Hospitals and care homes keep telling us the same thing: their cleaners can't get round every door handle several times a day. I want a self-driving robot with an arm that goes to a door, scrubs the lever with water-based disinfectant and drives on to the next one, without dripping along the corridor. Levers are about 20 mm thick and sit 850 to 1,100 mm above the floor. We'd build about ten a year, for no more than €45,000 each in parts and labour.

It works among patients, so the base can't be more than 850 mm long or 650 mm wide over everything fixed to it, and the whole robot has to stay under 140 kg filled. It should do 1 m/s, manage 1:12 ramps and 10 mm door sills, run four hours on a charge and carry at least 8 litres of disinfectant. It must see people coming and stop, and stop if it touches anyone. Staff must be able to push it away after any stop, even with a flat battery. Splashes mustn't hurt it. It charges at our low 48 V dock, which has two contacts 80 mm apart, about 30 mm above the floor.

Other tools will follow, so the arm needs an ISO 9409-1-50-4-M6 flange and 5 kg payload, tool included. Customers hate waiting for repairs, so we must be able to fix everything ourselves, arm included, down to a single bearing. We have an ordinary machine shop with sheet metal, welding, woodwork and 3D printing. Outside firms nearby do casting, forging, plastic and rubber moulding, forming, stamping, extrusion, gears, coating and circuit boards.

## Design

**Reaching a lever from a narrow base**

The tool comes first, because it sets what the arm must do. A wiping pad has to be wrung out and turned to reach the back of a lever. Two brushes turning against each other scrub front and back at once. At Ø50 and 66 mm apart they leave a gap of 16 mm, so a 20 mm lever presses 2 mm into each. They hang straight down, which also lets them dip into a bath.

I consider a lifting column with a slide. It has to reach about 800 mm sideways from a base at most 650 mm wide, so the slide must telescope, and it still needs wrist axes to scrub from several sides. A six-axis arm does all of it. With links of 425 and 392 mm and the shoulder 632 mm above the floor, levers at 850 to 1,100 mm put the fourth axis 250 to 500 mm above the shoulder and about 360 mm to the side. That is at most 620 mm away, against 817 mm of links.

A complete bought arm would be quickest, but sealed joints can't be repaired down to a bearing, and it would take a large share of the €45,000. I build the joints from catalogue reducers, frameless motors and bearings, in two sizes: three large, three small.

**What the joints must hold**

I take the 5 kg as centred at the flange face. The worst case is the arm level and straight. With the wrist turned outward, the load gives 5 × 9.81 × 0.958 = 47 N m at the second axis. My estimate of the links' own weight adds about 60, so 107 N m in all. The size 25 reducer is rated at 67 and peaks at 157. The third axis needs about 45 N m. The fourth sees 5 kg at 141 mm, 6.9 N m, and about 8.5 with the wrist, against 7.8 rated and 28 peak from a size 14. The fifth needs about 5 N m. The first stands upright and carries almost no weight. The sixth lies level at the door and takes 5 kg up to 7.8 / 49 = 0.16 m off its axis. With the brush tool, about 1.5 kg centred 250 mm from the fourth axis, that axis needs 3.7 N m, plus 2.8 for a 6 N scrubbing force at 460 mm: within its rating, since the wrist's own weight then acts close to the axis.

The motors turn at 3,000 rpm through 100:1, which gives 180°/s. They are stronger than the reducers, so the reducers set the limits. A sprung pin catches a star on each rotor when power fails. The star slips on a bronze ring instead of shocking the gear: on the large joints 400 N on two faces at about 15 mm, with friction of 0.2, gives 2.4 N m, or 240 at the output, under the 284 that the gear stands for a moment. The small joints come to 52 against 54, too close for a guessed friction: their spring's force has to be worked out from measured slip.

The housings are sand-cast A356, heat treated and machined. Sixty a year suit wooden patterns and core boxes, and milling these hollow T-pieces from solid would waste most of the block. One wrist housing is 26.6 mm longer, otherwise alike. Shafts, flanges and motor pots are turned, with the seats that must run true cut in one chucking. Lids are sintered nylon and need no tooling. The upper arm tube, Ø85 with a 2.5 mm wall, sees only 8 MPa at 107 N m, so stiffness and the joint diameter set it.

Power and bus run from board to board through the hollow joints. The small joints' cable tubes have a bore of only 7 mm, so the network lead, itself 7 mm, and the other tool leads go outside in a Ø43 carrier on four clamps.

The ISO flange hangs on a six-axis force sensor rated at 200 N. The 49 N of 5 kg and the flange's own 1 N would use all the range of a 50 N sensor, and the arm wouldn't feel whom its tool touches. This one keeps 200 − 50 = 150 N for contact force near the flange. At the brushes, 0.38 m out, its range of 10 N m governs: less 2.5 for the tool's weight, it leaves 7.5 / 0.38 = 20 N, against 6 N of scrubbing. Tool loads pass through it, but for the slight pull of the outer leads, so with the 15 N brush tool the robot feels the lever, though less finely than with 50 N.

**Keeping the wet on board**

The bath sits behind the arm foot in a stainless casing. It holds 4.4 litres, 98 mm deep, enough to cover the 80 mm brushes, and a 5 litre canister stands behind a partition. The bath is 316, since it is always wet; the casing around it is 304. Both are laser-cut, bent and welded, which costs no tooling.

On the way out each brush passes a ring with a Ø46 throat, which squeezes the bristles by 2 mm all round. A grid on a foam seal closes the rest against waves, but for three narrow drain slots and four 6 mm drain holes beside it. It comes off with four knurled nuts, and an elbow, hose and valve drain the bath. The room under the bath is dry and open to view, so a leak shows. A gasket under the casing's foot keeps splashes out of the deck.

**Weight on the drive wheels**

Two driven wheels with castors front and rear turn on the spot. With everything rigid, a 10 mm sill under the front castors lifts the axle midway by 5 mm and the drive wheels hang. Springs would cure that, but the base would lean as the arm swings out. So on each side a steel rocker carries the drive wheel at one end and the rear castor at the other. The wheel keeps between 44 and 57% of the pivot's load, depending on how the castor trails. The rocker turns 4.7° one way and 4.4° the other, and a 10 mm sill uses about 3.8°.

A full robot on a 1:12 ramp needs 134 × 9.81 / 12 = 110 N. The gearmotors give 2 × 11 / 0.075 = 293 N at rated torque. I estimate 400 N on the two wheels, so about 280 N of grip at a friction of 0.7.

The floor plate is 8 mm steel, low down where weight helps, with the 15 kg battery on it. Above it, posts, rails, shelf and a 12 mm deck frame are aluminium to save weight. They are sawn or laser-cut and drilled in jigs. The end covers are thermoformed ABS: at ten robots a year an injection mould for each cover would eat into the cost aim, and a simple former does not.

**Stopping, pushing and charging**

Two laser scanners look out through slots 200 mm above the floor and stop the robot under power. Beside each flank they leave a blind triangle that ends about 140 mm out, so a switching rubber edge runs all round. The edge and the stop button also cut the power. A small standby pack can release the wheel brakes when the main battery is flat. The dock's voltage pulls in its own charging relay, so a flat robot still charges. The contacts hang under the tail, with 27 mm of ground clearance.

**Putting it together**

Running gear, posts, scanners and bumper supports go on the floor plate, followed by the shelf with its electrics, the rails, battery, deck frame and deck. Next come the rear housing, tank, arm and tool, and the covers and bumper last. Each joint is built on the bench and enters its neighbour on a spigot with a dowel and a ring of screws. The tool's beam is glued and pinned in a jig, so it has no play.

**Check against the brief**

- Cost: not costed, so the €45,000 aren't shown to hold; parts and hours have to be priced before release. The process choices avoid expensive tooling.
- Size: met, 760 × 547 mm over the bumper, of 850 × 650. The arm's shoulder joint can stand about 65 mm ahead of that; a pose folded for driving isn't in the model yet.
- Mass: about 124 kg dry, 134 filled, from the volumes of what we make and assumed weights of what we buy, leads not counted; to be weighed. The changes named below add to that: about 3 kg for the battery and, if the base takes all the room still free, about 12 for 0.1 m² more of 8 mm steel and 21 mm of aluminium plate. That makes 134 + 3 + 12 = 149 kg, before leads, skin and larger joints. Missed with these changes, by at least 9 kg; where to save them has to be worked out.
- Lever heights: met on link lengths. Whether the rear brush squeezes behind a lever close to its door is to be tested.
- Payload: 5 kg centred at the flange face is held everywhere within peak torque, but only briefly where an axis exceeds its rating: the second with the straight arm more than 67 / 107 × 0.958 = 0.6 m out, the fourth with the wrist turned outward. Missed as a continuous load there: both joints need the next larger reducer, which adds girth and weight, so their housings and neighbours have to be worked out anew. A 5 kg tool centred more than 7.8 / 49 − 0.10 = 0.06 m ahead of the face overloads the fifth axis too, so the buyer must say where the tools' weight will lie. How far out 5 kg may go is also limited by tipping, below. With 5 kg the force sensor keeps 150 N of its range for contact near the flange, and less further out.
- Speed: met, 900°/s on Ø150 wheels is 1.18 m/s.
- Running time: 1,440 Wh at an estimated mean of 350 W is 4.1 hours; to be tested. Missed once the battery has aged: 80% of the capacity lasts 1,440 × 0.8 / 350 = 3.3 hours. Four hours then take 350 × 4 / 0.8 = 1,750 Wh, so the battery must grow, by about 3 kg if measurement bears out the 350 W. On the same footprint it would be 175 × 1,750 / 1,440 = 213 mm high, and only 201 mm are free between rail and deck frame to lift it out. Its shape and place have to be worked out.
- Ramps: met on drive force, even at 149 kg: 122 N against 280 N of grip. Sills: the rocker has the travel, but the small front castors need a rolling start; to be tested. From a standstill, with about 500 N on them, they take 500 × √(40² − 30²) / 30 = 440 N, more than the grip. Missed there: larger castors or an automatic run-up have to be worked out.
- Disinfectant: met, 4.4 + 5 = 9.4 litres against 8.
- Drips and splashes: to be tested. The rear housing's vents are open slots beside the arm controller and need hoods first.
- People: scanners and edge are fitted; stopping distances, and how hard the arm touches before it stops, to be tested. From 1 m/s the grip needs 134 / (2 × 280) = 0.24 m to stop, and the edge is only 30 mm thick, so the scanners must slow the robot before it touches anyone; their fields have to be worked out. The arm's force sensor doesn't reach the safety controller, and the links have none, so a safe stop when the arm touches someone is missed: arm and tool need a touch-sensitive skin wired to the safety controller, which has to be worked out.
- Dock and flange: the flange is met, with four M6 on Ø50 and a Ø31.5 recess. The charging contacts are 80 mm apart and 28 to 40 mm up, but 66 mm in under the bumper, whose underside is at 36 mm; whether the dock fits under it must be asked of the buyer. Pushing by hand: the brakes release; the effort is to be tested.
- Repair: partly missed. Rotor bearings change singly, at the cost of a glued encoder disc, but output bearings and the thin ones on the wave generators come only with their reducer. Reducers must be bought as bare gear sets whose wave generator bearing is sold singly, each with a separate output bearing in a seat we machine. Seats, preload and seals have to be worked out.

With 5 kg at full reach I expect it to tip at about 11° forward and 12° sideways, and a push of about 225 N at tank height may lift the front castors. With the arm out like that, less tips it right over: with the 1,200 N that it weighs empty centred about 0.4 m up, by estimate, 1,200 × 0.4 × tan 11° / 0.86 = 110 N from behind. A person leaning on it can push harder than either, so castors and rocker pivots must stand further apart, in the 90 mm of length and 103 mm of width still free. At the front, 45 mm more brings only about 170 N, so the arm controller must also limit the reach, by the weight set for each tool. How far castors and pivots must move, and how far out each weight may then go, has to be worked out.

I accept some weak spots. Tank and deck limit the first axis to about 80° each way with the upper arm upright. Changing the battery means taking off bumpers and side plates.

The model that follows doesn't yet have the wider stance, the arm's skin, the folded pose, the larger reducers, the bare gear sets, the larger battery, the larger castors or run-up for sills, the vents' hoods or the saving in weight. All of these, the pricing and the values of the reach limit and the scanners' fields hold up its release: stance, skin, folded pose, reach limit and fields because people could be hurt, the rest because the brief asks for them.

design.py (build123d, millimetres) builds the pieces and their assembly, and ends with product, the parts list, where each made piece names the folder of its shop programs. Its other words: bodies: what moves as one, the first standing still; joins: how the copies of a body hold; joints: a tree, each at 0 in the pose drawn; stops: copies that meet at the end of a range; couples: gears, screws, belts and cables; rolls: how it runs on the floor; cables: drawn only; order: each copy with the way it comes from, and how far; show: about six seconds of the product at work; along: threaded on before the wire is fixed; slings: cloth or cord fast to two bodies; bends: pressed aside as the other moves; yearly: how many are made in a year; spec: the ratings, loads, sizes and flows of such a product; drives: what moves each axis; tools: tool points with their payload. Part 1 of 5:

FILE: design.py
"""Mobile robot that wipe-disinfects door handles: differential-drive base, six-axis arm, bath and brush tool."""

import math
from collections import defaultdict
from functools import cache
from itertools import accumulate
from types import SimpleNamespace as Sizes
from typing import NamedTuple

from build123d import *


# Base. In plan each end is an arc between two flat flanks; its nose moves in and out with height.
HALF_WIDTH = 242
END_RADIUS = 440
CORNER_RADIUS = 25
DECK_Z = 470
DECK_T = 4
DECK_NOSE = 347
SIDE_T = 4
FLANK = HALF_WIDTH - SIDE_T  # inner face of the side plates
SIDE_SETBACK = 110  # from the nose to the side plate's edge
SKIRT_Z = 42  # behind the bumper
SLOT_Z = (182, 218)
SLOT_END = 109
COVER_T = 3  # the covers are larger than the printer and are thermoformed
COVER_EDGE = 206  # under the side plates
COVER_HALF = FLANK - 0.2
COVER_DRAFT = 1.1
SLOT_FLOOR_T = 2
COVER_GAP = 0.5  # at the trimmed upper edges
LOWER_ROWS = [(SKIRT_Z, 350), (76, 350), (SLOT_Z[0] - SLOT_FLOOR_T - COVER_GAP, 360)]  # height, nose
UPPER_ROWS = [(SLOT_Z[1], 360), (254, 360), (262, 359), (284, 351), (294, 349), (432, 340), (440, 341), (450, 347), (456, 348), (DECK_Z - DECK_T - COVER_GAP, 348)]
LOWER_COVER_SCREWS = [(234, 92)]
UPPER_COVER_SCREWS = [(238, 241), (221, 453)]
NOSE_SCREW_Z, NOSE_HOLE_Z = 100, 248
BUMPER_Z = (36, 76)
BUMPER_OUT = 30
SLEEVE_WIDTH = 30
BUMPER_RAIL_Z, BUMPER_RAIL_HALF, BUMPER_RAIL_T, BUMPER_RAIL_SCREWS = 58, 215, 4, (-190, 0, 190)
NOSE_RAIL_SCREWS = (-20, 0, 20)  # angles along the end's arc
NOSE_RAIL_RADIUS = END_RADIUS + 0.25  # the formed wall under it runs thick
BOW_W, BOW_T, BOW_HALF = 26, 12, 215  # backs the bumper round each end
BOW_POST_AT, BOW_POST_D = (318, 105), 25
MITRE_SEAM = (16, 1)  # width and rise of the seam at the bumper's corners

# Frame
CHASSIS_Z, CHASSIS_T = 116, 8
CHASSIS_TOP = CHASSIS_Z + CHASSIS_T
SHELF_T = 5
SHELF_TOP = SLOT_Z[1] + SHELF_T
FRAME_T = 12
FRAME_Z = DECK_Z - DECK_T - FRAME_T
BAR = (30, 20)  # rails and posts
BAR_Y = FLANK - BAR[1] / 2
LOWER_POST_X, LOWER_POST_SCREW_Z = 98, 199
RAIL_HALF, RAIL_SCREW_X, RAIL_SCREW_Z = 200, 191, 241
RAIL_TOP = SHELF_TOP + BAR[0]
UPPER_POST_X, UPPER_POST_SCREW_Z, UPPER_POST_PITCH = 119, 448, 10
END_POST = (276, 159)
END_POST_PITCH = 17
SLOT_FLOOR_SCREW_Z = 191
SCANNER_X, SCANNER_SIZE, SCANNER_PITCH, RISER_H = 300, 60, 40, 16
CONTACT_X, CONTACT_PITCH = -296, 80  # charging contacts
BATTERY, TERMINAL_X, TERMINAL_SUNK = (160, 290, 175), 35, 2
STRAP, STRAP_POST_AT, STRAP_POST_L = (208, 30, 3), (92, 80), 80
PAD, PAD_X = (25, 30), 62  # foam of 6 between straps and battery, squeezed to 4
BATTERY_STOP, BATTERY_STOP_PITCH, BATTERY_PLAY = (60, 15, 10), 40, 0.5
CHASSIS_CABLE_HOLES = [(125, -30), (-125, 30), (-264, 0)]

# Running gear. On each side a swing arm rocks on its pin and shares the load between the drive wheel and the rear castor
WHEEL_D, WHEEL_W, WHEEL_Y = 150, 40, 192
AXLE_Z, AXLE_D = WHEEL_D / 2, 14
SWING_Y, SWING_T, SWING_HUB = 158, 10, 32
SWING_HEEL, SWING_HEEL_R = (-145, 103.5), 10  # heel and hub are the arm's stops under the chassis; the heel meets it while all else is well clear of the floor
PIVOT_X, PIVOT_Z, PIVOT_D, PIVOT_LOBE = -110, 48, 20, 20  # the pin lies low and so far back that locked wheels skid before the front castors lift
PIVOT_COLLAR, PIVOT_FLOAT = 6, 0.4
PIVOT_BUSH, PIVOT_BUSH_FLANGE = (26, 20), (32, 3)
PIVOT_BLOCK, PIVOT_SCREW_PITCH = (50, 50, CHASSIS_Z - PIVOT_Z + PIVOT_LOBE), 30
DRIVE_D, DRIVE_L, DRIVE_PILOT, DRIVE_CIRCLE = 60, 150, 35, 50
CASTOR_AT, CASTOR_D, CASTOR_W, CASTOR_TRAIL = (225, 158), 80, 30, 30
CASTOR_PLATE, CASTOR_PITCH = 70, 54
CASTOR_PAD_T, CASTOR_TAB, CASTOR_WINDOW = 8, (30, 6), (98, 80)

# Tank
TANK_X = (-77, 126)
TANK_HALF = 216
TANK_T = 1.5
TANK_BEND = 2
TANK_HIGH, TANK_LOW, TANK_STEP_Y = 857, 746, -53
TANK_FOOT, TANK_FOOT_T = 17, 2
WINDOW_X, WINDOW_TOP, WINDOW_R = (-46, 89), 572, 20
TANK_GASKET_T, TANK_GASKET_SQUEEZED = 1.5, 1.2
TANK_SHELF_Z = 585  # open round the drain, so that the dry room under the bath is aired and a leak shows at the window
BATH, BATH_FEET = (186, 250, 145), 5  # 4.4 l stand 98 deep in it and cover the dipped brushes
BATH_WINDOW = (140, 216)  # the rim round it turns a wave back
GRID, GRID_T, GRID_SEAL_T, GRID_SEAL_SQUEEZED = (184, 252), 2, 3, 2
GRID_STUDS = [(x, y) for x in (-81, 81) for y in (-60, 100)]  # off centre, so that the grid fits one way only
LEDGE_DRAINS, LEDGE_DRAIN_D = [(x, y) for x in (-86, 86) for y in (-20, 60)], 6  # lead what lands beside the grid back into the bath
DIP_Y, RING_THROAT, RING_D = 152, 46, 57.6  # the rings squeeze the brushes by 2 all round
DRAIN_AT, DRAIN_WAY_D = (-25, -10), 32
DRAIN_TAIL = 45  # the drain is an elbow: from its axis to the tip of its hose tail
VALVE_AT = (-25, -150, 508)
HOSE_D = 24
HOSE_BEND = 55  # the least inside radius of such a hose
LID_OVERHANG = 5
TRIM_D = 9
ANTENNA_AT = (-58, 618)

# Rear housing, tablet and beacon
REAR_FRONT, REAR_NOSE, REAR_HALF = -98, 352, 234
REAR_T, REAR_BEND, REAR_TOP, REAR_TOP_T = 2, 16, 778, 6
VENT_X, VENT_Z, VENT_PITCH, VENT_SIZE = (-236, -155), 521, 31, (49, 10)
TIE_AT, TIE_D = (-235, 216), 14
CONTROLLER_AT, CONTROLLER = (-187, 0), (150, 360, 170)
REAR_CABLE_HOLE, REAR_CABLE_HOLE_D = (-288, 0), 36
MAST_AT, MAST_D, MAST_WALL, MAST_TOP = (-158, -190), 25, 2, 1204
MAST_SOCKET_L, MAST_SOCKET_FLANGE, MAST_SOCKET_FLOOR = 60, 10, 3
STOP_AT, MAIN_SWITCH_AT, RESET_AT, RELEASE_AT = (-190, 185), (-300, 0), (-300, 45), (-295, 90)
PANEL_SWITCHES = {"Stop button": STOP_AT, "Main switch": MAIN_SWITCH_AT, "Reset button": RESET_AT, "Release switch": RELEASE_AT}
CRADLE_X, CRADLE_W, CRADLE_H = (-268, -151), 248, 110
TABLET, TABLET_SLOPE = (242, 166, 8), 52
CRADLE_SCREWS, TABLET_LEAD_AT = [(-175, -100), (-175, 100)], (-258, 0)

# Arm
FOOT_X, FOOT_D, FOOT_CIRCLE, FOOT_FLANGE = 237, 151, 132, 15
BUNDLE_HOLE, CABLE_HOLE_D = (160, -45), 24
CORD_GRIP, CORD_GRIP_PITCH = (28, 54, 16), 42  # under the deck frame
SHOULDER_HEIGHT, UPPER_ARM, FOREARM, WRIST_OFFSET, FLANGE_OFFSET = 162.5, 425, 392.2, 133.3, 99.6
FOREARM_PLANE = 7
POSE = (-1.5, 183, 99.5, 102.5, 88.5)  # turn of joints 1 to 5
UPPER_TUBE_D, UPPER_TUBE_BORE = 85, 80
FORE_TUBE_D, FORE_TUBE_WALL = 75, 2.5
ELBOW_BRANCH = 62
RIM_ANGLE = 24  # the lids sit on a slant
RIM_SLOPE = math.tan(math.radians(RIM_ANGLE))
CROWN_SLOPE = 0.13
LID_WALL, CAST_FILLET = 2.4, 2
GASKET_T, GASKET_SQUEEZED = 1, 0.8
BOARD_T, BOARD_RISE = 1.6, 20
STANDOFF_ANGLES, HUB_SCREWS = (90, 210, 330), 6
BRAKE_ANGLE, BRAKE_STROKE = 150, 3
CLUTCH_Z = (2, 7, 11)  # star, nut and the nut's end, over the back of the motor pot
HUB_PILOT = 1.5  # the rotor shaft's skirt round the reducer's input hub
SEAL_PLATE_T, SEAL_PLATE_PILOT, SEAL_PLATE_SCREW = 5, 2, 6
BEARING_PLATE_T, BEARING_NIP, BEARING_PLATE_ANGLES = 2.5, 0.1, (0, 120, 240)  # the outer ring stands proud of its seat by the nip
TUBE_STEPS = (18.5, 23.5, 28.5)  # journal, encoder's seat and end of the cable tube, likewise
READER, READER_GAP, READER_LPI = (5.12, 3.96, 1.63), 2, 212  # AEDR-8300, under the board: its case, its gap to the code disc and the disc's lines an inch

# Joint sizes. z runs along the axis to the lid and is 0 on the branch's axis; the branch points along x.
# A connector's sizes are its length, its width, its socket's height and its height when mated. A seal's are its shaft, its seat and its width.
# The window in the motor pot passes the motor's plug: its length, width and corner radius.
LARGE = Sizes(
    name="Large", radius=58, seam=77.5, branch=60.5, band=12, neck=56, spigot=52, blend=6, rim=36.5, crown=65, lid_edge=14,
    lid_circle=50.5, lid_m=3, lid_angles=(45, 135, 225, 315), lid_screws=(12, 30, 30, 12), boss=4.2, spot=5,
    wall=4, m=4, count=8, radial=12, ring=12, pot=46, pot_flange=4, end_wall=4, back=12,
    out_face=-67.5, out=38, out_circle=28.5, flange=55, seat=-48, flange_t=9, bolt_circle=51, bolts=12, bolt=20, out_bolt=12,
    front=42.5, body=42.5, body_end=-30, hub_end=-22.5, hub=21, hub_circle=17.75, hub_m=3, gear_bore=14.5,
    hub_seal=(42, 52, 4), tube_seal=(18, 24, 3), seal_circle=35, window=(15, 10, 2.5), window_circle=35,
    stack_z=-18, stack=13, stator_bore=31.5, rotor_bore=25.5, winding=5.5, stator_rim=2.2,
    bearing="6805", stem=12.5, race=18.5, race_w=7, stem_bore=10.25, tube=9, tube_wall=2, dowel=(5, 10),
    star=29.5, star_arm=8, nut=17, clutch=400, encoder=20, code_lines=1000, standoff_circle=38, board=44, board_hole=11, bridge_row=26,
    core=2, lead_circle=37, lead_pitch=3.96, motor_plug=(12.7, 8.1, 13, 17.4), plug_circle=33, bus_plug=(13.2, 8.9, 9.9, 17.3))
SMALL = Sizes(
    name="Small", radius=38, seam=58.5, branch=41.2, band=9, neck=36.5, spigot=33, blend=4, rim=24.5, crown=55, lid_edge=9,
    lid_circle=31.5, lid_m=2.5, lid_angles=(180, 60, -60), lid_screws=(40, 25, 25), boss=3.2, spot=3,
    wall=3.5, m=3, count=6, radial=10, ring=8, pot=28, pot_flange=3, end_wall=9, back=15,
    out_face=-51, out=22.5, out_circle=17, flange=35, seat=-36, flange_t=7, bolt_circle=32, bolts=8, bolt=16, out_bolt=8,
    front=27, body=25, body_end=-22, hub_end=-15.5, hub=13, hub_circle=10.25, hub_m=2, gear_bore=7,
    hub_seal=(26, 34, 4), tube_seal=(10, 14, 3), seal_circle=21.5, window=(12, 7, 1.5), window_circle=19.5,
    stack_z=-12, stack=14, stator_bore=17.5, rotor_bore=13, winding=4, stator_rim=1.6,
    bearing="6802", stem=7.5, race=12, race_w=5, stem_bore=5.75, tube=5, tube_wall=1.5, dowel=(3, 8),
    star=17.5, star_arm=4, nut=11.5, clutch=130, encoder=12, code_lines=576, standoff_circle=21.5, board=27, board_hole=6.5, bridge_row=15.5,
    core=1.2, lead_circle=22, lead_pitch=2.5, motor_plug=(10, 5.8, 7, 9.8), plug_circle=21, bus_plug=(10, 5.1, 6.5, 8))
SEAM_GAP = 0.5
FIT, NECK_FIT, DOWEL_FIT = 0.02, 0.05, 0.06  # radial play of a pilot and of a spigot in its neck, and a dowel's play in its slot
STRETCHED = 0.978  # rubber rings and hoses are this much smaller than their seats
FOOT_HEIGHT = SHOULDER_HEIGHT - LARGE.seam
ELBOW_DROP = LARGE.branch + LARGE.seam - FOREARM_PLANE
WRIST_NOSE = WRIST_OFFSET - FOREARM_PLANE - SMALL.branch - SMALL.seam  # wrist 1's housing is longer by this
UPPER_TUBE_L = UPPER_ARM - 2 * LARGE.branch
FORE_TUBE_L = FOREARM - ELBOW_BRANCH - SMALL.branch
TUBE_END_L, TUBE_END_PLUG = 6, 16
FORE_TUBE_SEAT, FORE_TUBE_GLUE, FORE_TUBE_DOWEL = 70.4, 0.08, (3, 6)  # the tube is bored at each end and pinned to its plug
FLANGE_L = FLANGE_OFFSET - SMALL.seam
ISO_FACE, ISO_RECESS, ISO_CIRCLE = 63, 31.5, 50  # ISO 9409-1-50-4-M6

# Cable carrier
CARRIER_D, CARRIER_PITCH, HOLDER, HOLDER_W, BAND_W = 43, 15, 62, 14, 20
CARRIER_TOOTH = 10  # degrees by which the slit zigzags from link to link
UPPER_CLAMPS, UPPER_CLAMP_OUT, UPPER_CLAMP_TURN = (72, 238), 86, 65  # along the tube, out from it, round it
FORE_CLAMPS, FORE_CLAMP_OUT, FORE_CLAMP_TURN = (73, 256), 79, 20
CARRIER_TAIL = [(280, -128, 521), (309, -123, 538), (331, -110, 570), (337, -96, 623), (335, -90, 690)]
BUNDLE_D, BUNDLE_TIE = 16, Plane((200, -95, 522), z_dir=(2, -2, -3))  # where the leads are tied together at the foot
CARRIER_BOW = [(344, -94, 817), (349, -97, 863)]
CARRIER_ARCH = [(326, -108, 972), (290, -116, 992), (239, -114, 1002), (189, -90, 1024), (181, -62, 1067), (202, -32, 1113), (229, 8, 1141)]

# Tool. y points away from the flange, z is up.
COLLAR_D, COLLAR_L = 76, 62
BODY_PLATE = (50, 12, 117)
BODY_LOW = -62
TRAY = (80, 106, 28)
BEAM, BEAM_WALL, BEAM_Z, BEAM_Y = 20, 2, 30, (74, 268)
HEAD_Y, HEAD_Z, HEAD_W, HEAD_NOSE_Z = (244, 411), (12, 58), 35, -17
BRUSH_Y, BRUSH_D, BRUSH_L, BRUSH_TOP = (325, 391), 50, 80, -91
BRUSH_SHAFT_D, BRUSH_STUB = 8, (5, 9)  # the stub is threaded for the nut
BRUSH_SHAFT_TOP = 52
BRUSH_MOTOR_Z, BRUSH_MOTOR = 42, (26, 34, 16)
BRUSH_BEARING, BRUSH_BEARING_Z = (8, 16, 5), (17, 36.8)  # 688
BRUSH_SEAT_D, LIP_SEAL = 15.97, (15, 3)
HEAD_SCREW_Y = (256, 406.5)
COMPUTER_AT, COMPUTER_CASE = (83, -24, -35), (84, 64, 26)
CAMERA_AT, CAMERA = (81, -8, 29), (80, 26, 31)
LINE_SCANNER_AT = (121, -2, -9)
LINE_SCANNER_EYES, LINE_SCANNER_EYE_D, LINE_SCANNER_SCREW = [(7, 14), (-6, 24)], 8, (6, 26)  # laser and receiver look ahead through the bracket

PITCH = {2: 0.4, 2.5: 0.45, 3: 0.5, 4: 0.7, 5: 0.8, 6: 1, 8: 1.25, 10: 1.5}
CLEARANCE = {2: 2.4, 2.5: 2.9, 3: 3.4, 4: 4.5, 5: 5.5, 6: 6.6, 8: 9}
UP, DOWN = (0, 0, 1), (0, 0, -1)
ON_FLOOR = (Align.CENTER, Align.CENTER, Align.MIN)
BOTH = (-1, 1)


class Bore(NamedTuple):
    """A drilled hole: its mouth, direction, diameter and depth, and its thread's length, countersink, reamed size or fine pitch."""
    at: tuple
    along: tuple
    d: float
    depth: float
    thread: float = 0
    sink: float = 0
    reamed: bool = False
    blind: bool = False
    fine: float = 0

    @property
    def pitch(self):
        return self.fine or PITCH[self.d]


def clear(at, along, m, depth, sunk=False):
    return Bore(tuple(at), tuple(along), CLEARANCE[m], depth, sink=2.24 * m if sunk else 0)


def tapped(at, along, m, length, through=False):
    return Bore(tuple(at), tuple(along), m, length if through else length + 3 * PITCH[m], thread=length)


def polar(r, angle, z=0):
    return (r * math.cos(math.radians(angle)), r * math.sin(math.radians(angle)), z)


def spaced(count, start=0.0):
    return [start + 360 * k / count for k in range(count)]


def drill(holes):
    """Cuts the holes from the part that is being built."""
    tools = []
    for hole in holes:
        mouth, r = Plane(hole.at, z_dir=hole.along), hole.d / 2
        if 0 < hole.thread < hole.depth:
            core = r - hole.pitch / 2
            outline = [(r, -0.5), (r, hole.thread), (core, hole.thread), (core, hole.depth), (0, hole.depth + 0.6 * core)]
        elif hole.sink:
            outline = [(hole.sink / 2, -0.5), (hole.sink / 2, 0), (r, hole.sink / 2 - r), (r, hole.depth), (0, hole.depth)]
        else:
            outline = [(r, -0.5), (r, hole.depth), (0, hole.depth + 0.6 * r * hole.blind)]
        section = Face(Wire.make_polygon([(x, 0, z) for x, z in [(0, -0.5), *outline]]))
        tools.append(mouth.location * Solid.revolve(section, 360, Axis.Z))
    add(tools, mode=Mode.SUBTRACT)


def broken(corners):
    """The corners of a turned section (r, z), where a third number chamfers that corner."""
    points = []
    for k, corner in enumerate(corners):
        here = Vector(*corner[:2])
        if len(corner) == 2:
            points.append(corner)
            continue
        for other in (corners[k - 1], corners[(k + 1) % len(corners)]):
            end = here + (Vector(*other[:2]) - here).normalized() * corner[2]
            points.append((end.X, end.Y))
    return points


def turned(corners):
    with BuildSketch(Plane.XZ) as section:
        Polygon(*broken(corners), align=None)
    return section.sketch.face()


def revolved(corners, holes=()):
    with BuildPart() as piece:
        revolve(turned(corners), Axis.Z)
        if holes:
            drill(holes)
    return piece.part


def ring(inner, outer, low, high):
    return revolved([(inner, low), (outer, low), (outer, high), (inner, high)])


def plate(outline, thickness, holes=()):
    with BuildPart() as piece:
        extrude(outline, amount=thickness, dir=UP)
        if holes:
            drill(holes)
    return piece.part


def bar(width, depth, length, holes):
    with BuildPart() as piece:
        Box(width, depth, length, align=ON_FLOOR)
        drill(holes)
    return piece.part


def block(x, y, z, radius=0.0, about=Axis.Z):
    """A box between limits, with its edges along one axis rounded."""
    box = Solid.make_box(x[1] - x[0], y[1] - y[0], z[1] - z[0], Plane((x[0], y[0], z[0])))
    return box.fillet(radius, box.edges().filter_by(about)) if radius else box


def rod(d, start, end):
    way = Vector(end) - Vector(start)
    return Solid.make_cylinder(d / 2, way.length, Plane(start, z_dir=way))


def threads_of(holes):
    return [{"male": False, "d": h.d, "pitch": h.pitch, "from": list(h.at), "to": list(Vector(h.at) + Vector(h.along) * h.thread)} for h in holes if h.thread]


# Standard parts

def make_screw(standard, m, length):
    head, height, key = {"ISO4762": ({2: 3.8, 2.5: 4.5, 3: 5.5, 4: 7, 5: 8.5, 6: 10, 8: 13}[m], m, 0.8 * m), "ISO7380": (1.9 * m, 0.55 * m, 0.62 * m),
                         "ISO10642": (2.24 * m, 0, 0.62 * m), "ISO4026": (m, 0, 0.5 * m)}[standard]
    tip = [(0, -length), (m / 2, -length, 0.1 * m)]
    top = {"ISO4762": [(m / 2, 0), (head / 2, 0), (head / 2, height, 0.07 * m)],
           "ISO7380": [(m / 2, 0), (head / 2, 0), (head / 2, 0.15 * height), (0.4 * head, 0.65 * height), (0.22 * head, height)],
           "ISO10642": [(m / 2, -0.62 * m), (head / 2, 0)], "ISO4026": [(m / 2, 0)]}[standard]
    with BuildPart() as screw:
        revolve(turned([*tip, *top, (0, height)]), Axis.Z)
        with BuildSketch(Plane.XY.offset(height)):
            RegularPolygon(key / 2, 6, major_radius=False)
        extrude(amount=-0.45 * m, mode=Mode.SUBTRACT)
    return screw.part


def make_insert(m, length):
    return ring(m / 2, m / 2 + 0.5, -length, 0)


def make_inner_ring(bore, outside, width):
    return ring(bore / 2, bore / 2 + 0.16 * (outside - bore), 0, width)


def make_outer_ring(bore, outside, width):
    return ring(bore / 2 + 0.16 * (outside - bore) + 0.1, outside / 2, 0, width)


def make_large_washer():
    return ring(2.65, 10, 0, 1.5)


def make_lock_nut():  # ISO 7040, M5
    with BuildPart() as nut:
        with BuildSketch():
            RegularPolygon(4, 6, major_radius=False)
        extrude(amount=4.7)
        add(revolved([(0, 4.7), (3.75, 4.7), (3.75, 6.2, 0.5), (0, 6.2)]))
        add(rod(5, (0, 0, 0), (0, 0, 6.2)), mode=Mode.SUBTRACT)
    return nut.part


def make_dowel():
    return revolved([(0, 0), (4, 0, 0.8), (4, 20, 0.8), (0, 20)])


def dowel(d, length):  # ISO 2338, m6
    return revolved([(0, 0), (d / 2 + 0.005, 0, d / 10), (d / 2 + 0.005, length, d / 10), (0, length)])


# Arm joints

def nose_z(j, extra=0):
    return -(j.seam - j.band - SEAM_GAP) - extra


def rim_plane(j, lift=0.0):
    return Plane((0, 0, j.rim), x_dir=(1, 0, RIM_SLOPE), z_dir=(-RIM_SLOPE, 0, 1)).offset(lift)


def socket(j):
    """From the shoulder of a neck outward, the section that takes the next spigot and carries the seam band."""
    return [(j.neck, 0), (j.neck, j.band), (j.spigot + NECK_FIT, j.band, 0.5), (j.spigot + NECK_FIT, 0)]


def radial_angles(j):
    return spaced(j.count, 180 / j.count)


def neck_holes(j, place=Location()):
    """Countersunk holes round a neck whose shoulder lies at place."""
    spots = [place * Location(Plane(polar(j.neck - 0.3, a, j.band / 2), z_dir=polar(-1, a))) for a in radial_angles(j)]
    return [clear(s.position, Plane(s).z_dir, j.m, j.neck - j.spigot + 0.5, sunk=True) for s in spots]


def spigot_holes(j, z, wall=0):
    return [tapped(polar(j.spigot, a, z), polar(-1, a), j.m, wall or j.radial - 2.5, through=bool(wall)) for a in radial_angles(j)]


def dowel_tip(j):
    return j.neck - 0.5


def spigot_dowel_hole(j, z):  # its dowel clocks the spigot in the neck
    d, length = j.dowel
    return Bore((j.spigot, 0, z), (-1, 0, 0), d, length - dowel_tip(j) + j.spigot + 1, reamed=True, blind=True)


def dowel_slot_floor(j):
    return (j.band - j.dowel[0]) / 2 - 0.5


def dowel_slot(j):
    """Open to the mouth of a neck, and hidden by the seam band."""
    half = (j.dowel[0] + DOWEL_FIT) / 2
    return block((j.spigot - 1, j.neck + 1), (-half, half), (dowel_slot_floor(j), j.band + 1))


def branch_place(j):
    return Pos(j.branch, 0, 0) * Rot(0, 90, 0)


def lid_screw_spots(j):
    return [polar(j.lid_circle, a, j.rim + RIM_SLOPE * polar(j.lid_circle, a)[0]) for a in j.lid_angles]


def ring_z(j, extra=0):
    """Front and back of the ring in the housing that the drive is bolted to."""
    return j.seat + j.pot_flange - extra, j.seat + j.pot_flange + j.ring - extra


def housing_holes(j, extra=0):
    drive = [tapped(polar(j.bolt_circle, a, ring_z(j, extra)[0]), UP, j.m, j.ring + 0.5, through=True) for a in spaced(j.bolts, 180 / j.bolts)]
    lid = [tapped((x, y, z - 1.5), DOWN, j.lid_m, 7) for x, y, z in lid_screw_spots(j)]
    return Sizes(drive=drive, lid=lid, neck=neck_holes(j, branch_place(j)))


def housing_skin(j, extra=0, stock=0):
    """Barrel and branch, blended; stock is left on the faces that are machined."""
    with BuildPart() as skin:
        add(rod(2 * j.radius, (0, 0, -140), (0, 0, 100)).rotate(Axis.Z, 180))
        add(rod(2 * j.radius - 1.4, (0, 0, 0), (110, 0, 0)))
        fillet([e for e in skin.edges() if e.geom_type not in (GeomType.LINE, GeomType.CIRCLE)], j.blend)
        split(bisect_by=Plane.XY.offset(nose_z(j, extra) - stock), keep=Keep.TOP)
        split(bisect_by=Plane.YZ.offset(j.branch + j.band + stock), keep=Keep.BOTTOM)
        split(bisect_by=rim_plane(j, stock), keep=Keep.BOTTOM)
    return skin.part


def housing_room(j, extra=0, stock=0, past=0):
    """The cored hollow, which leaves the drive's ring and the lid's bosses."""
    front, back = ring_z(j, extra)
    inner, low, high = j.radius - j.wall, nose_z(j, extra) - past - 1, j.rim + j.radius * RIM_SLOPE + past + 1
    mouth = j.flange + 0.2 - stock
    with BuildPart() as room:
        with BuildSketch(Plane.XZ) as section:
            Polygon((0, low), (mouth, low), (mouth, front - stock), (j.pot + FIT - stock, front - stock), (j.pot + FIT - stock, back), (inner, back), (inner, high), (0, high), align=None)
            for corner in [(inner, back)] + [(mouth, front - stock)] * bool(stock):
                fillet(section.vertices().sort_by_distance(corner)[0], CAST_FILLET)
        revolve(axis=Axis.Z)
        passage = rod(2 * j.spigot - 7, (0, 0, 0), (j.branch + j.band + past + 1, 0, 0)) - rod(2 * j.radius - 1, (0, 0, -150), (0, 0, back + 1))
        add(passage)
        add(rod(2 * (j.spigot + NECK_FIT - stock), (j.branch + stock, 0, 0), (j.branch + j.band + past + 1, 0, 0)))
        for (x, y, z), angle in zip(lid_screw_spots(j), j.lid_angles):
            with BuildSketch(Plane.XY.offset(z - 13)):
                with Locations(Rot(0, 0, angle) * Pos(j.lid_circle + 4, 0)):
                    SlotCenterToCenter(8, 2 * j.boss)
            extrude(amount=high - z + 14, mode=Mode.SUBTRACT)
    return room.part


@cache
def joint_housing(size, extra=0):
    j = LARGE if size == "Large" else SMALL
    holes = housing_holes(j, extra)
    with BuildPart() as housing:
        add(housing_skin(j, extra))
        add(housing_room(j, extra), mode=Mode.SUBTRACT)
        rebate = revolved([(j.neck, 0), (j.radius + 8, 0), (j.radius + 8, j.band + 1), (j.spigot - 1, j.band + 1), (j.spigot - 1, j.band - 1.5), (j.spigot + 0.5, j.band), (j.neck, j.band)])
        add([branch_place(j) * rebate, branch_place(j) * dowel_slot(j)], mode=Mode.SUBTRACT)
        add([rod(j.spot, hole.at, Vector(hole.at) + (0, 0, 5)) for hole in holes.lid], mode=Mode.SUBTRACT)
        drill(holes.drive + holes.lid + holes.neck)
    return housing.part


def make_large_housing():
    return joint_housing("Large")


def make_small_housing():
    return joint_housing("Small")


def make_long_housing():
    return joint_housing("Small", WRIST_NOSE)


def slanted_circle(r, z, slope):
    """What a plane of that slope cuts from an upright cylinder."""
    return Wire([Edge.make_ellipse(r * math.hypot(1, slope), r, Plane((0, 0, z), x_dir=(1, 0, slope), z_dir=(-slope, 0, 1)))])


def lid_seats(j):
    return [(x, y, z - 7 + length) for (x, y, z), length in zip(lid_screw_spots(j), j.lid_screws)]


def lid_seat(j):
    return j.rim + GASKET_SQUEEZED * math.hypot(1, RIM_SLOPE)


def lid_dome(j, wall=0.0):
    """Rises in a quarter ellipse from the slanted rim to the flatter crown."""
    seat, sections = lid_seat(j) - wall / 20, []
    for angle in range(0, 91, 15):
        out, rise, _ = polar(1, angle)
        r = j.radius + 0.4 - j.lid_edge + (j.lid_edge - wall) * out
        sections.append(slanted_circle(r, seat + (j.crown - wall - seat) * rise, RIM_SLOPE + (CROWN_SLOPE - RIM_SLOPE) * rise))
    return Solid.make_loft(sections)


def lid(j):
    bead = [slanted_circle(j.radius + out, lid_seat(j) - 1.7, RIM_SLOPE) for out in (1.5, 0.15)]
    with BuildPart() as cap:
        add(lid_dome(j))
        extrude(Face(bead[0], bead[1:]), amount=3.8, dir=UP)
        posts = [rod(2 * j.boss + 0.2, (x, y, 0), (x, y, 90)) for x, y, z in lid_seats(j)]
        webs = [Rot(0, 0, a) * block((j.lid_circle, j.radius), (1 - j.boss, j.boss - 1), (0, 90)) for a in j.lid_angles]
        add(lid_dome(j, LID_WALL).cut(*posts, *webs), mode=Mode.SUBTRACT)
        add([rod(CLEARANCE[j.lid_m] + 0.1, (x, y, 0), (x, y, z + 1)) for x, y, z in lid_seats(j)], mode=Mode.SUBTRACT)
        add([rod(2 * j.lid_m + 0.4, (x, y, z), (x, y, 90)) for x, y, z in lid_seats(j)], mode=Mode.SUBTRACT)
    return cap.part


def gasket_outline(j):
    stretch, inner = math.hypot(1, RIM_SLOPE), j.radius - j.wall
    spots = [(x * stretch, y) for x, y, z in lid_screw_spots(j)]
    with BuildSketch() as outline:
        Ellipse((j.radius - 0.2) * stretch, j.radius - 0.2)
        Ellipse(inner * stretch, inner, mode=Mode.SUBTRACT)
        with Locations(*spots):
            Circle(j.boss + 0.1)
            Circle(j.lid_m / 2 + 0.6, mode=Mode.SUBTRACT)
    return outline.sketch


def gasket(j):
    return plate(gasket_outline(j), GASKET_T)


def seam_band(j):
    return ring(STRETCHED * j.neck, j.radius, 0, j.band)


def tube_seat(j):
    return j.tube - 0.5


def output_flange_section(j):
    top = j.band - j.seam
    return [(tube_seat(j), -j.seam, 0.5), (j.spigot, -j.seam, 0.5), (j.spigot, top, 0.3), (j.out + FIT, top, 0.4), (j.out + FIT, j.out_face), (tube_seat(j), j.out_face)]


def output_flange_holes(j):
    sunk, middle = j.m + 0.2, j.band / 2 - j.seam
    spots = [polar(j.out_circle, a, -j.seam) for a in spaced(j.bolts)]
    return Sizes(counterbores=[Bore(s, UP, 2 * j.m, sunk) for s in spots], screws=[clear(s, UP, j.m, j.seam + j.out_face) for s in spots], radial=[*spigot_holes(j, middle), spigot_dowel_hole(j, middle)])


def output_flange(j):
    holes = output_flange_holes(j)
    return revolved(output_flange_section(j), holes.counterbores + holes.screws + holes.radial)


def cable_tube_section(j):
    """Pressed into the output flange up to its shoulder; its far end runs in the board's bush and carries the output encoder."""
    bore, pressed, journal = j.tube - j.tube_wall, tube_seat(j) + 0.015, j.tube - 0.2
    start, shoulder, end = (j.back + z for z in TUBE_STEPS)
    return [(bore, -j.seam), (pressed, -j.seam, 0.4), (pressed, j.out_face), (j.tube, j.out_face), (j.tube, start - 0.5), (journal, start),
            (journal, shoulder), (tube_seat(j), shoulder), (tube_seat(j), end, 0.4), (bore, end)]


def cable_tube(j):  # shields the leads from the rotor, whose inner seal runs on it
    return revolved(cable_tube_section(j))


def board_top(j):
    return j.back + BOARD_RISE + BOARD_T


def tube_bush_section(j):  # centres the board, and so its encoder chips, on the cable tube
    bore, seat, low, top = j.tube - 0.16, j.board_hole - 0.08, j.back + BOARD_RISE - 1, board_top(j)
    return [(bore, low, 0.5), (seat, low, 0.3), (seat, top), (j.board_hole + 0.8, top), (j.board_hole + 0.8, top + 1), (bore, top + 1)]


def thrust_ring_section(j):
    """The clutch nut is tightened on its sleeve, which so sets the spring's height; the star slips on its flange."""
    bore, foot, sleeve, star, nut = j.stem + 0.05, j.stem + 1.4, j.stem + 1.05, j.back + CLUTCH_Z[0], j.back + CLUTCH_Z[1]
    return [(bore, j.end_wall + j.race_w), (foot, j.end_wall + j.race_w), (foot, star - 1.5), (j.nut, star - 1.5), (j.nut, star), (sleeve, star), (sleeve, nut, 0.3), (bore, nut)]


def pot_section(j):
    bore, stack_end, wall = j.body + 0.025, j.stack_z + j.stack, j.end_wall + BEARING_NIP
    return [(bore, j.seat, 0.4), (j.flange, j.seat, 0.3), (j.flange, j.seat + j.pot_flange, 0.3), (j.pot, j.seat + j.pot_flange), (j.pot, j.back, 0.8),
            (j.race - 2, j.back), (j.race - 2, j.end_wall + j.race_w), (j.race - 0.005, j.end_wall + j.race_w), (j.race - 0.005, wall, 0.4),
            (j.body - j.stator_rim + 0.4, wall), (j.body - j.stator_rim + 0.4, stack_end), (bore, stack_end)]


def pot_holes(j):
    wall = j.back - j.end_wall
    flange = [clear((*h.at[:2], j.seat), UP, j.m, j.pot_flange) for h in housing_holes(j).drive]
    back = [tapped(polar(j.standoff_circle, a, j.back), DOWN, 3, wall, through=True) for a in STANDOFF_ANGLES]
    plate_ = [clear((*h.at[:2], j.back), DOWN, 3, wall, sunk=True) for h in bearing_plate_holes(j)]
    return Sizes(flange=flange, back=[*back, Bore(polar(j.star + 2.5, BRAKE_ANGLE, j.back), DOWN, 3.1, wall)], plate=plate_)


def phase_spots(j):
    """Where the three phase leads leave the windings, well outside the brake star's sweep; their socket stands over them, on top of the board."""
    return [(k * j.lead_pitch, -j.lead_circle) for k in (-1, 0, 1)]


def motor_pot(j):
    holes = pot_holes(j)
    with BuildPart() as pot:
        revolve(turned(pot_section(j)), Axis.Z)
        with BuildSketch(Plane.XY.offset(j.end_wall)):
            with Locations((0, -j.window_circle)):
                RectangleRounded(*j.window)
        extrude(amount=j.back - j.end_wall, mode=Mode.SUBTRACT)
        drill(holes.flange + holes.back + holes.plate)
    return pot.part


def bearing_plate_holes(j):
    return [tapped(polar(j.race + 3.5, a, BEARING_PLATE_T), DOWN, 3, BEARING_PLATE_T, through=True) for a in BEARING_PLATE_ANGLES]


def bearing_plate_outline(j):
    with BuildSketch() as outline:
        Circle(j.race + 7)
        Circle(j.race - 1.5, mode=Mode.SUBTRACT)
        with Locations((0, j.window[1] / 2 - j.window_circle)):  # keeps the window free
            Rectangle(j.body, j.window[1], align=(Align.CENTER, Align.MAX), mode=Mode.SUBTRACT)
    return outline.sketch


def bearing_plate(j):  # clamps the outer ring against the pot's lip, hot or cold, and so takes the wave generator's thrust either way
    return plate(bearing_plate_outline(j), BEARING_PLATE_T, bearing_plate_holes(j))


def seal_plate_pilot(j):
    return j.hub_seal[1] / 2 + 2


def seal_plate_section(j):
    seat, pilot, low, top, shoulder = j.hub_seal[1] / 2, seal_plate_pilot(j) - FIT, j.body_end - SEAL_PLATE_PILOT + 0.5, j.body_end + SEAL_PLATE_T, j.body_end + j.hub_seal[2]
    return [(seat, low, 0.5), (pilot, low, 0.3), (pilot, j.body_end), (j.body - 0.3, j.body_end), (j.body - 0.3, top), (seat - 1, top), (seat - 1, shoulder), (seat, shoulder)]


def seal_plate_holes(j):
    spots = [polar(j.seal_circle, a, j.body_end + SEAL_PLATE_T) for a in spaced(4)]
    return Sizes(counterbores=[Bore(s, DOWN, 2 * j.hub_m + 0.2, j.hub_m + 0.2) for s in spots], screws=[clear(s, DOWN, j.hub_m, SEAL_PLATE_T) for s in spots])


def seal_plate(j):  # shuts the greased gear off from motor, brake and board; its seal runs on the steel input hub
    holes = seal_plate_holes(j)
    return revolved(seal_plate_section(j), holes.counterbores + holes.screws)


def rotor_end(j):
    return j.stack_z + j.stack + 2


def rotor_shaft_section(j):
    seat, stem, collar = j.rotor_bore - 0.025, j.stem + 0.005, j.stem + (1.5 if j is LARGE else 0.7)
    skirt, recess, floor = j.hub_end - HUB_PILOT, j.tube_seal[1] / 2, j.hub_end + j.tube_seal[2]
    return [(j.stem_bore, floor), (recess, floor), (recess, j.hub_end, 0.4),  # seat of the seal that runs on the cable tube
            (j.hub + FIT, j.hub_end), (j.hub + FIT, skirt, 0.3), (j.rotor_bore + 2, skirt), (j.rotor_bore + 2, j.stack_z - 2),
            (seat, j.stack_z - 2), (seat, rotor_end(j), 0.5), (collar, rotor_end(j)), (collar, j.end_wall), (stem, j.end_wall),
            (stem, j.back + 11.2), (j.stem - 0.8, j.back + 12), (j.stem - 0.8, j.back + 18, 0.3), (j.stem_bore, j.back + 18)]


def rotor_shaft_holes(j):
    return [clear(polar(j.hub_circle, a, rotor_end(j)), DOWN, j.hub_m, rotor_end(j) - j.hub_end) for a in spaced(HUB_SCREWS)]


def rotor_shaft(j):
    return revolved(rotor_shaft_section(j), rotor_shaft_holes(j))


STAR_T = 2


def star_outline(j):  # the brake pin's collar drops between its arms
    with BuildSketch() as outline:
        Circle(j.nut + 1)
        with PolarLocations(0, 3):
            RectangleRounded(2 * j.star - 0.6, j.star_arm, 1)
        Circle(j.stem + 1.2, mode=Mode.SUBTRACT)
    return outline.sketch


def brake_star(j):
    return plate(star_outline(j), STAR_T)


def board_outline(j):
    with BuildSketch() as outline:
        Circle(j.board)
        Circle(j.board_hole, mode=Mode.SUBTRACT)
        with Locations(*[polar(j.standoff_circle, a) for a in STANDOFF_ANGLES]):
            Circle(1.6, mode=Mode.SUBTRACT)
        if j is LARGE:  # for the motor socket's three pins and its keying peg
            with Locations(*phase_spots(j)):
                Circle(0.9, mode=Mode.SUBTRACT)
            with Locations((-j.lead_pitch - 1.5, -j.lead_circle - 3.25)):
                Circle(0.8, mode=Mode.SUBTRACT)
    return outline.sketch


def drive_board(j):
    return plate(board_outline(j), BOARD_T)


def make_large_lid():
    return lid(LARGE)


def make_small_lid():
    return lid(SMALL)


def make_large_gasket():
    return gasket(LARGE)


def make_small_gasket():
    return gasket(SMALL)


def make_large_output_flange():
    return output_flange(LARGE)


def make_small_output_flange():
    return output_flange(SMALL)


def make_large_cable_tube():
    return cable_tube(LARGE)


def make_small_cable_tube():
    return cable_tube(SMALL)


def make_large_tube_bush():
    return revolved(tube_bush_section(LARGE))


def make_small_tube_bush():
    return revolved(tube_bush_section(SMALL))


def make_large_thrust_ring():
    return revolved(thrust_ring_section(LARGE))


def make_small_thrust_ring():
    return revolved(thrust_ring_section(SMALL))


def make_large_motor_pot():
    return motor_pot(LARGE)


def make_small_motor_pot():
    return motor_pot(SMALL)


def make_large_bearing_plate():
    return bearing_plate(LARGE)


def make_small_bearing_plate():
    return bearing_plate(SMALL)


def make_large_seal_plate():
    return seal_plate(LARGE)


def make_small_seal_plate():
    return seal_plate(SMALL)


def make_large_rotor_shaft():
    return rotor_shaft(LARGE)


def make_small_rotor_shaft():
    return rotor_shaft(SMALL)


def make_large_brake_star():
    return brake_star(LARGE)


def make_small_brake_star():
    return brake_star(SMALL)


def make_large_drive_board():
    return drive_board(LARGE)


def make_small_drive_board():
    return drive_board(SMALL)


# Bought parts of a joint, in the joint's coordinates

def reducer_case_holes(j):
    return [tapped((*h.at[:2], j.body_end), DOWN, j.hub_m, SEAL_PLATE_SCREW) for h in seal_plate_holes(j).screws]


def reducer_case(j):  # the open hat-type unit of size 25 or 14: flange 110 or 70, with holes on 102 or 64; the V-ring and the two shaft seals keep its grease in
    face, recess, floor = j.seat - j.flange_t, seal_plate_pilot(j), j.body_end - SEAL_PLATE_PILOT
    return revolved([(j.out + 0.4, j.out_face + 2.5), (j.front, j.out_face + 2.5, 0.5), (j.front, face), (j.flange, face, 0.4), (j.flange, j.seat), (j.body, j.seat),
                     (j.body, j.body_end, 0.8), (recess, j.body_end, 0.3), (recess, floor), (j.gear_bore + 3.4, floor), (j.gear_bore + 3.4, j.seat), (j.out + 0.4, j.seat)],
                    [clear((*h.at[:2], face), UP, j.m, j.flange_t) for h in housing_holes(j).drive] + reducer_case_holes(j))


def shaft_seal(shaft, seat, width):  # drawn unstrained; its open side, at z = 0, faces the grease
    lip, rim, height = shaft / 2, seat / 2, (seat - shaft) / 2
    return revolved([(lip - 0.2, 0.8), (lip + 0.3 * height, 0.8), (lip + 0.4 * height, width - 1), (rim - 0.3 * height, width - 1), (rim - 0.3 * height, 0),
                     (rim + 0.1, 0), (rim + 0.1, width, 0.3), (lip + 0.15 * height, width), (lip - 0.2, 1.6)])


def reducer_output_holes(j):
    return [tapped(polar(j.out_circle, a, j.out_face), UP, j.m, 2 * j.m) for a in spaced(j.bolts)]


def reducer_output(j):
    return revolved([(j.gear_bore + 3.4, j.out_face), (j.out, j.out_face, 0.4), (j.out, j.seat - 0.3), (j.gear_bore + 3.4, j.seat - 0.3)], reducer_output_holes(j))


def reducer_input_holes(j):
    return [tapped(polar(j.hub_circle, a, j.hub_end), DOWN, j.hub_m, 6, through=True) for a in spaced(HUB_SCREWS)]


def reducer_input(j):
    return revolved([(j.gear_bore, j.out_face + 1), (j.gear_bore + 3, j.out_face + 1), (j.gear_bore + 3, j.body_end + 0.3), (j.hub, j.body_end + 0.3), (j.hub, j.hub_end, 0.3), (j.gear_bore, j.hub_end)], reducer_input_holes(j))


def stator(j):
    low, high, outer, inner = j.stack_z, j.stack_z + j.stack, j.body - j.stator_rim, j.stator_bore + 1.3
    with BuildPart() as wound:
        revolve(turned([(j.stator_bore, low), (inner, low), (inner, low - j.winding, 1.2), (outer, low - j.winding, 1.2), (outer, low), (j.body, low),
                        (j.body, high), (outer, high), (outer, high + j.winding, 1.2), (inner, high + j.winding, 1.2), (inner, high), (j.stator_bore, high)]), Axis.Z)
        for z in (low - j.winding, high + j.winding):
            with Locations((0, 0, z)), PolarLocations((outer + inner) / 2, 12):
                Box(outer - inner + 2, 1, 1.5 * j.winding, mode=Mode.SUBTRACT)  # between the coils
    return wound.part


def rotor(j):
    return ring(j.rotor_bore, j.stator_bore - 0.6, j.stack_z - 2, rotor_end(j))


def clutch_spring(j):
    return ring(j.stem + 1.2, j.nut, j.back + CLUTCH_Z[0] + STAR_T, j.back + CLUTCH_Z[1])


def clutch_nut(j):
    low, high = j.back + CLUTCH_Z[1], j.back + CLUTCH_Z[2]
    with BuildPart() as nut:
        revolve(turned([(j.stem + 0.005, low), (j.nut, low, 0.4), (j.nut, high, 0.4), (j.stem + 0.005, high)]), Axis.Z)
        with Locations((0, 0, (low + high) / 2)), PolarLocations(j.nut, 4):
            Box(2.4, 3, 6, mode=Mode.SUBTRACT)
    return nut.part


def code_radius(j):
    return j.code_lines * 25.4 / READER_LPI / math.tau


def motor_encoder(j):
    """A reflective code disc. It has no magnet, whose field would pass the board and swamp that of the output's ring."""
    return ring(j.stem - 0.77, j.encoder, j.back + 12, j.back + BOARD_RISE - READER[2] - READER_GAP)

def output_encoder(j):
    """Its slit hub clamps on the cable tube, and comes off to free the board."""
    with BuildPart() as encoder:
        add(ring(tube_seat(j), j.encoder, j.back + TUBE_STEPS[1], j.back + TUBE_STEPS[2]))
        add(block((0, (j.tube + j.encoder) / 2), (-0.3, 0.3), (j.back, j.back + 30)), mode=Mode.SUBTRACT)
    return encoder.part


def plug_nose(size, grow=0.0):
    """What enters the socket; one corner is cut off as a key."""
    with BuildPart() as nose:
        with BuildSketch(Plane.XY.offset(1.5)) as section:
            Rectangle(size[0] - 1.6 + grow, size[1] - 1.6 + grow)
            chamfer(section.vertices().sort_by_distance(size[:2])[0], 1)
        extrude(amount=size[2] - 1.5)
    return nose.part


def connector_socket(size):
    with BuildPart() as shell:
        Box(*size[:3], align=ON_FLOOR)
        add(plug_nose(size), mode=Mode.SUBTRACT)
    return shell.part


def connector_plug(size):
    with BuildPart() as shell:
        with Locations((0, 0, size[2])):
            Box(size[0], size[1], size[3] - size[2], align=ON_FLOOR)
        add(plug_nose(size, 0.02))
    return shell.part


def v_ring(j):
    low, bore = j.band - j.seam, STRETCHED * j.front
    lip = low - 0.6  # pressed against the output flange
    return revolved([(bore, low + 2.5), (j.front, lip), (j.front + 1.8, lip), (j.front + 1.4, low + 2.2), (j.front + 1.4, low + 5), (bore, low + 5)])


def make_brake_solenoid():
    return revolved([(1.6, 10), (5, 10, 0.5), (5, BOARD_RISE), (0, BOARD_RISE), (0, 18), (1.6, 18)])


def make_brake_pin():
    """Drawn pulled in. Without current it drops until its shoulder lies on the motor pot, and its collar stands in the star's way."""
    return revolved([(0, -3), (1.5, -3, 0.3), (1.5, BRAKE_STROKE), (2.1, BRAKE_STROKE), (2.1, 4.5), (4, 4.5), (4, 7), (1.5, 7), (1.5, 18), (0, 18)])


def standoff(m, flats, length, stud):
    with BuildPart() as post:
        with BuildSketch():
            RegularPolygon(flats / 2, 6, major_radius=False, rotation=30)
        extrude(amount=length)
        add(rod(m, (0, 0, -stud), (0, 0, 0)))
        drill([tapped((0, 0, length), DOWN, m, 2 * m + 1)])
    return post.part


def make_standoff():
    return standoff(3, 5.5, BOARD_RISE, 6)


def make_strap_post():
    return standoff(5, 8, STRAP_POST_L, 8)


# Foot, links and tool flange

def lifted(corners, z):
    return [(c[0], c[1] + z, *c[2:]) for c in corners]


FOOT_SECTION = [(52, 0, 0.5), (FOOT_D / 2, 0, 0.5), (FOOT_D / 2, FOOT_FLANGE), (LARGE.radius, FOOT_HEIGHT - 10), (LARGE.radius, FOOT_HEIGHT),
                *lifted(socket(LARGE), FOOT_HEIGHT), (48, FOOT_HEIGHT), (48, FOOT_HEIGHT - 10), (52, FOOT_HEIGHT - 20)]
FOOT_POCKET_D, FOOT_POCKET_OUT = 32, 74.5
FOOT_BOLTS = [clear(polar(FOOT_CIRCLE / 2, a, FOOT_FLANGE), DOWN, 8, FOOT_FLANGE) for a in spaced(4, 45)]
FOOT_HOLE = Bore((0, FOOT_CIRCLE / 2, 0), UP, 8.02, 10, reamed=True, blind=True)  # one dowel places the arm
FOOT_SLOT_AT, FOOT_SLOT_L, FOOT_SLOT_DEPTH = (0, -FOOT_CIRCLE / 2), 10, 9  # the other only clocks it, with 1 to spare each way in their pitch
FOOT_PLUG = Bore((FOOT_D / 2, 0, 9), (-1, 0, 0), 12, 8, blind=True)
FOOT_NECK = neck_holes(LARGE, Pos(0, 0, FOOT_HEIGHT))


def make_arm_foot():
    with BuildPart() as foot:
        revolve(turned(FOOT_SECTION), Axis.Z)
        with Locations((0, 0, FOOT_FLANGE)), PolarLocations(FOOT_POCKET_OUT, 4, 45):
            Cylinder(FOOT_POCKET_D / 2, FOOT_HEIGHT, align=ON_FLOOR, mode=Mode.SUBTRACT)
        add(Pos(0, 0, FOOT_HEIGHT) * dowel_slot(LARGE), mode=Mode.SUBTRACT)
        with BuildSketch():
            with Locations(FOOT_SLOT_AT):
                SlotOverall(FOOT_SLOT_L, FOOT_HOLE.d, rotation=90)
        extrude(amount=FOOT_SLOT_DEPTH, mode=Mode.SUBTRACT)
        drill([*FOOT_BOLTS, FOOT_HOLE, FOOT_PLUG, *FOOT_NECK])
    return foot.part


def make_foot_plug():
    return revolved([(0, 0.2), (6.2, 0.2), (6.2, 6, 0.5), (0, 6)])


FLARE = [(LARGE.radius, 4), (UPPER_TUBE_D / 2 + 4, 19), (UPPER_TUBE_D / 2 + 1.5, 24), (UPPER_TUBE_D / 2 + 0.3, 29), (UPPER_TUBE_D / 2, 34)]
UPPER_TUBE_HALF = [(UPPER_TUBE_BORE / 2, 0), (LARGE.spigot, 0, 0.5), (LARGE.spigot, LARGE.band), (LARGE.radius, LARGE.band, 0.3), *lifted(FLARE, LARGE.band)]
UPPER_TUBE_SECTION = UPPER_TUBE_HALF + [(c[0], UPPER_TUBE_L - c[1], *c[2:]) for c in reversed(UPPER_TUBE_HALF)]
UPPER_SPIGOTS = (LARGE.band / 2, UPPER_TUBE_L - LARGE.band / 2)
UPPER_TUBE_HOLES = [h for z in UPPER_SPIGOTS for h in (*spigot_holes(LARGE, z, LARGE.spigot - UPPER_TUBE_BORE / 2 + 0.2), spigot_dowel_hole(LARGE, z))]


def make_upper_arm_tube():
    return revolved(UPPER_TUBE_SECTION, UPPER_TUBE_HOLES)


TUBE_END_TOP = SMALL.band + TUBE_END_L
TUBE_END_BORE = 25
TUBE_END_SECTION = [(TUBE_END_BORE, 0, 0.5), (SMALL.spigot, 0, 0.5), (SMALL.spigot, SMALL.band), (SMALL.radius, SMALL.band), (SMALL.radius, TUBE_END_TOP, 0.3),
                    (FORE_TUBE_SEAT / 2 - FORE_TUBE_GLUE, TUBE_END_TOP), (FORE_TUBE_SEAT / 2 - FORE_TUBE_GLUE, TUBE_END_TOP + TUBE_END_PLUG, 0.8),
                    (32, TUBE_END_TOP + TUBE_END_PLUG), (32, TUBE_END_TOP + 2), (TUBE_END_BORE, TUBE_END_TOP - 4)]
TUBE_PIN_Z = TUBE_END_TOP + TUBE_END_PLUG / 2


def tube_pin_hole(r, z):
    return Bore((0, -r, z), (0, 1, 0), FORE_TUBE_DOWEL[0], 4, reamed=True)


TUBE_END_HOLES = [*spigot_holes(SMALL, SMALL.band / 2, SMALL.spigot - TUBE_END_BORE + 0.2), spigot_dowel_hole(SMALL, SMALL.band / 2), tube_pin_hole(FORE_TUBE_SEAT / 2, TUBE_PIN_Z)]
FORE_TUBE_HALF = [(FORE_TUBE_D / 2 - FORE_TUBE_WALL, TUBE_END_TOP + TUBE_END_PLUG + 2), (FORE_TUBE_SEAT / 2, TUBE_END_TOP + TUBE_END_PLUG + 1), (FORE_TUBE_SEAT / 2, TUBE_END_TOP, 0.4), (FORE_TUBE_D / 2, TUBE_END_TOP)]
FORE_TUBE_SECTION = FORE_TUBE_HALF + [(c[0], FORE_TUBE_L - c[1], *c[2:]) for c in reversed(FORE_TUBE_HALF)]
FORE_TUBE_HOLES = [tube_pin_hole(FORE_TUBE_D / 2, z) for z in (TUBE_PIN_Z, FORE_TUBE_L - TUBE_PIN_Z)]


def make_tube_end():
    return revolved(TUBE_END_SECTION, TUBE_END_HOLES)


def make_forearm_tube():
    return revolved(FORE_TUBE_SECTION, FORE_TUBE_HOLES)


ELBOW_TOP = ELBOW_DROP - LARGE.seam
ELBOW_WALL = 4.5
ELBOW_NECKS = ((LARGE, Pos(0, 0, ELBOW_TOP)), (SMALL, Pos(ELBOW_BRANCH, 0, 0) * Rot(0, 90, 0)))
ELBOW_HOLES = [h for j, place in ELBOW_NECKS for h in neck_holes(j, place)]


def elbow_bend(wall=0.0):
    """The tapering bend between the two necks, lofted through circles that fan about its inner corner."""
    sections = []
    for k in range(7):
        turn = math.radians(15 * k)
        inner = Vector(ELBOW_BRANCH - (ELBOW_BRANCH - LARGE.radius) * math.cos(turn), 0, ELBOW_TOP - (ELBOW_TOP - SMALL.radius) * math.sin(turn))
        outer = Vector(ELBOW_BRANCH - (ELBOW_BRANCH + LARGE.radius) * math.cos(turn), 0, ELBOW_TOP - (ELBOW_TOP + SMALL.radius) * math.sin(turn))
        across = inner - outer
        thick = wall * (1 + 0.7 * math.cos(2 * turn) ** 4)
        middle, r = (inner + outer) / 2, across.length / 2 - thick
        sections.append(Wire.make_circle(r, Plane(middle, x_dir=across, z_dir=Vector(0, 1, 0).cross(across))))
    return Solid.make_loft(sections)


def make_elbow():
    with BuildPart() as elbow:
        add(elbow_bend())
        add(elbow_bend(ELBOW_WALL), mode=Mode.SUBTRACT)
        add([place * revolved(socket(j)) for j, place in ELBOW_NECKS])
        add([place * dowel_slot(j) for j, place in ELBOW_NECKS], mode=Mode.SUBTRACT)
        drill(ELBOW_HOLES)
    return elbow.part


# The tool flange hangs on the force sensor's hub alone, and the sensor's rim on the housing: every tool load passes through the spokes.
SENSOR_D, SENSOR_HUB_D, SENSOR_Z = 50, 26, (-26, -10)
SENSOR_RIM_CIRCLE, SENSOR_HUB_CIRCLE, SENSOR_PIN = 22, 9, 3
SENSOR_WEB, SENSOR_GAP, SENSOR_SEAL_T = 5, 0.5, 1.5
SENSOR_ROOF, PLATE_TOP, SKIRT_END = SENSOR_Z[1] + SENSOR_WEB, SENSOR_Z[0] + 1, 9 - FLANGE_L
SENSOR_HOUSING_SECTION = [(SENSOR_D / 2 + FIT, SENSOR_Z[1] - 2, 0.4), (SENSOR_D / 2 + 2, SENSOR_Z[1] - 2), (SENSOR_D / 2 + 2, PLATE_TOP + 1), (ISO_FACE / 2 + SENSOR_GAP, PLATE_TOP + 1),
                          (ISO_FACE / 2 + SENSOR_GAP, SKIRT_END), (SMALL.radius - 4, SKIRT_END), (SMALL.radius, SKIRT_END + 4), (SMALL.radius, 0), *socket(SMALL),
                          (30, 0), (30, SENSOR_ROOF), (7, SENSOR_ROOF), (7, SENSOR_Z[1]), (SENSOR_D / 2 + FIT, SENSOR_Z[1])]
SENSOR_RIM_HOLES = [clear(polar(SENSOR_RIM_CIRCLE, a, SENSOR_ROOF), DOWN, 3, SENSOR_WEB) for a in spaced(6)]
SENSOR_RIM_PIN = Bore(polar(SENSOR_RIM_CIRCLE, 90, SENSOR_ROOF), DOWN, SENSOR_PIN + 0.1, SENSOR_WEB)
TOOL_SOCKET = Bore((-SMALL.radius, 0, -17), (1, 0, 0), 8, 11.5, thread=7.5, fine=1)  # M8 x 1
SOCKET_SHANK, SOCKET_COLLAR, SOCKET_NOSE = 6, 1.5, 5
SOCKET_LEAD_WAY = Bore((-28, 0, SENSOR_ROOF), DOWN, 3, SENSOR_ROOF - TOOL_SOCKET.at[2] - 2)
TOOL_SUPPLY_AT, TOOL_SUPPLY = (-13, 0, SENSOR_ROOF), (9, 20, 4)
RECESS_FLOOR = 6.5 - FLANGE_L
TOOL_FLANGE_SECTION = [(0, RECESS_FLOOR), (ISO_RECESS / 2, RECESS_FLOOR), (ISO_RECESS / 2, -FLANGE_L, 0.5), (ISO_FACE / 2, -FLANGE_L, 0.5), (ISO_FACE / 2, PLATE_TOP, 0.5),
                       (SENSOR_HUB_D / 2 + FIT, PLATE_TOP, 0.3), (SENSOR_HUB_D / 2 + FIT, SENSOR_Z[0]), (0, SENSOR_Z[0])]
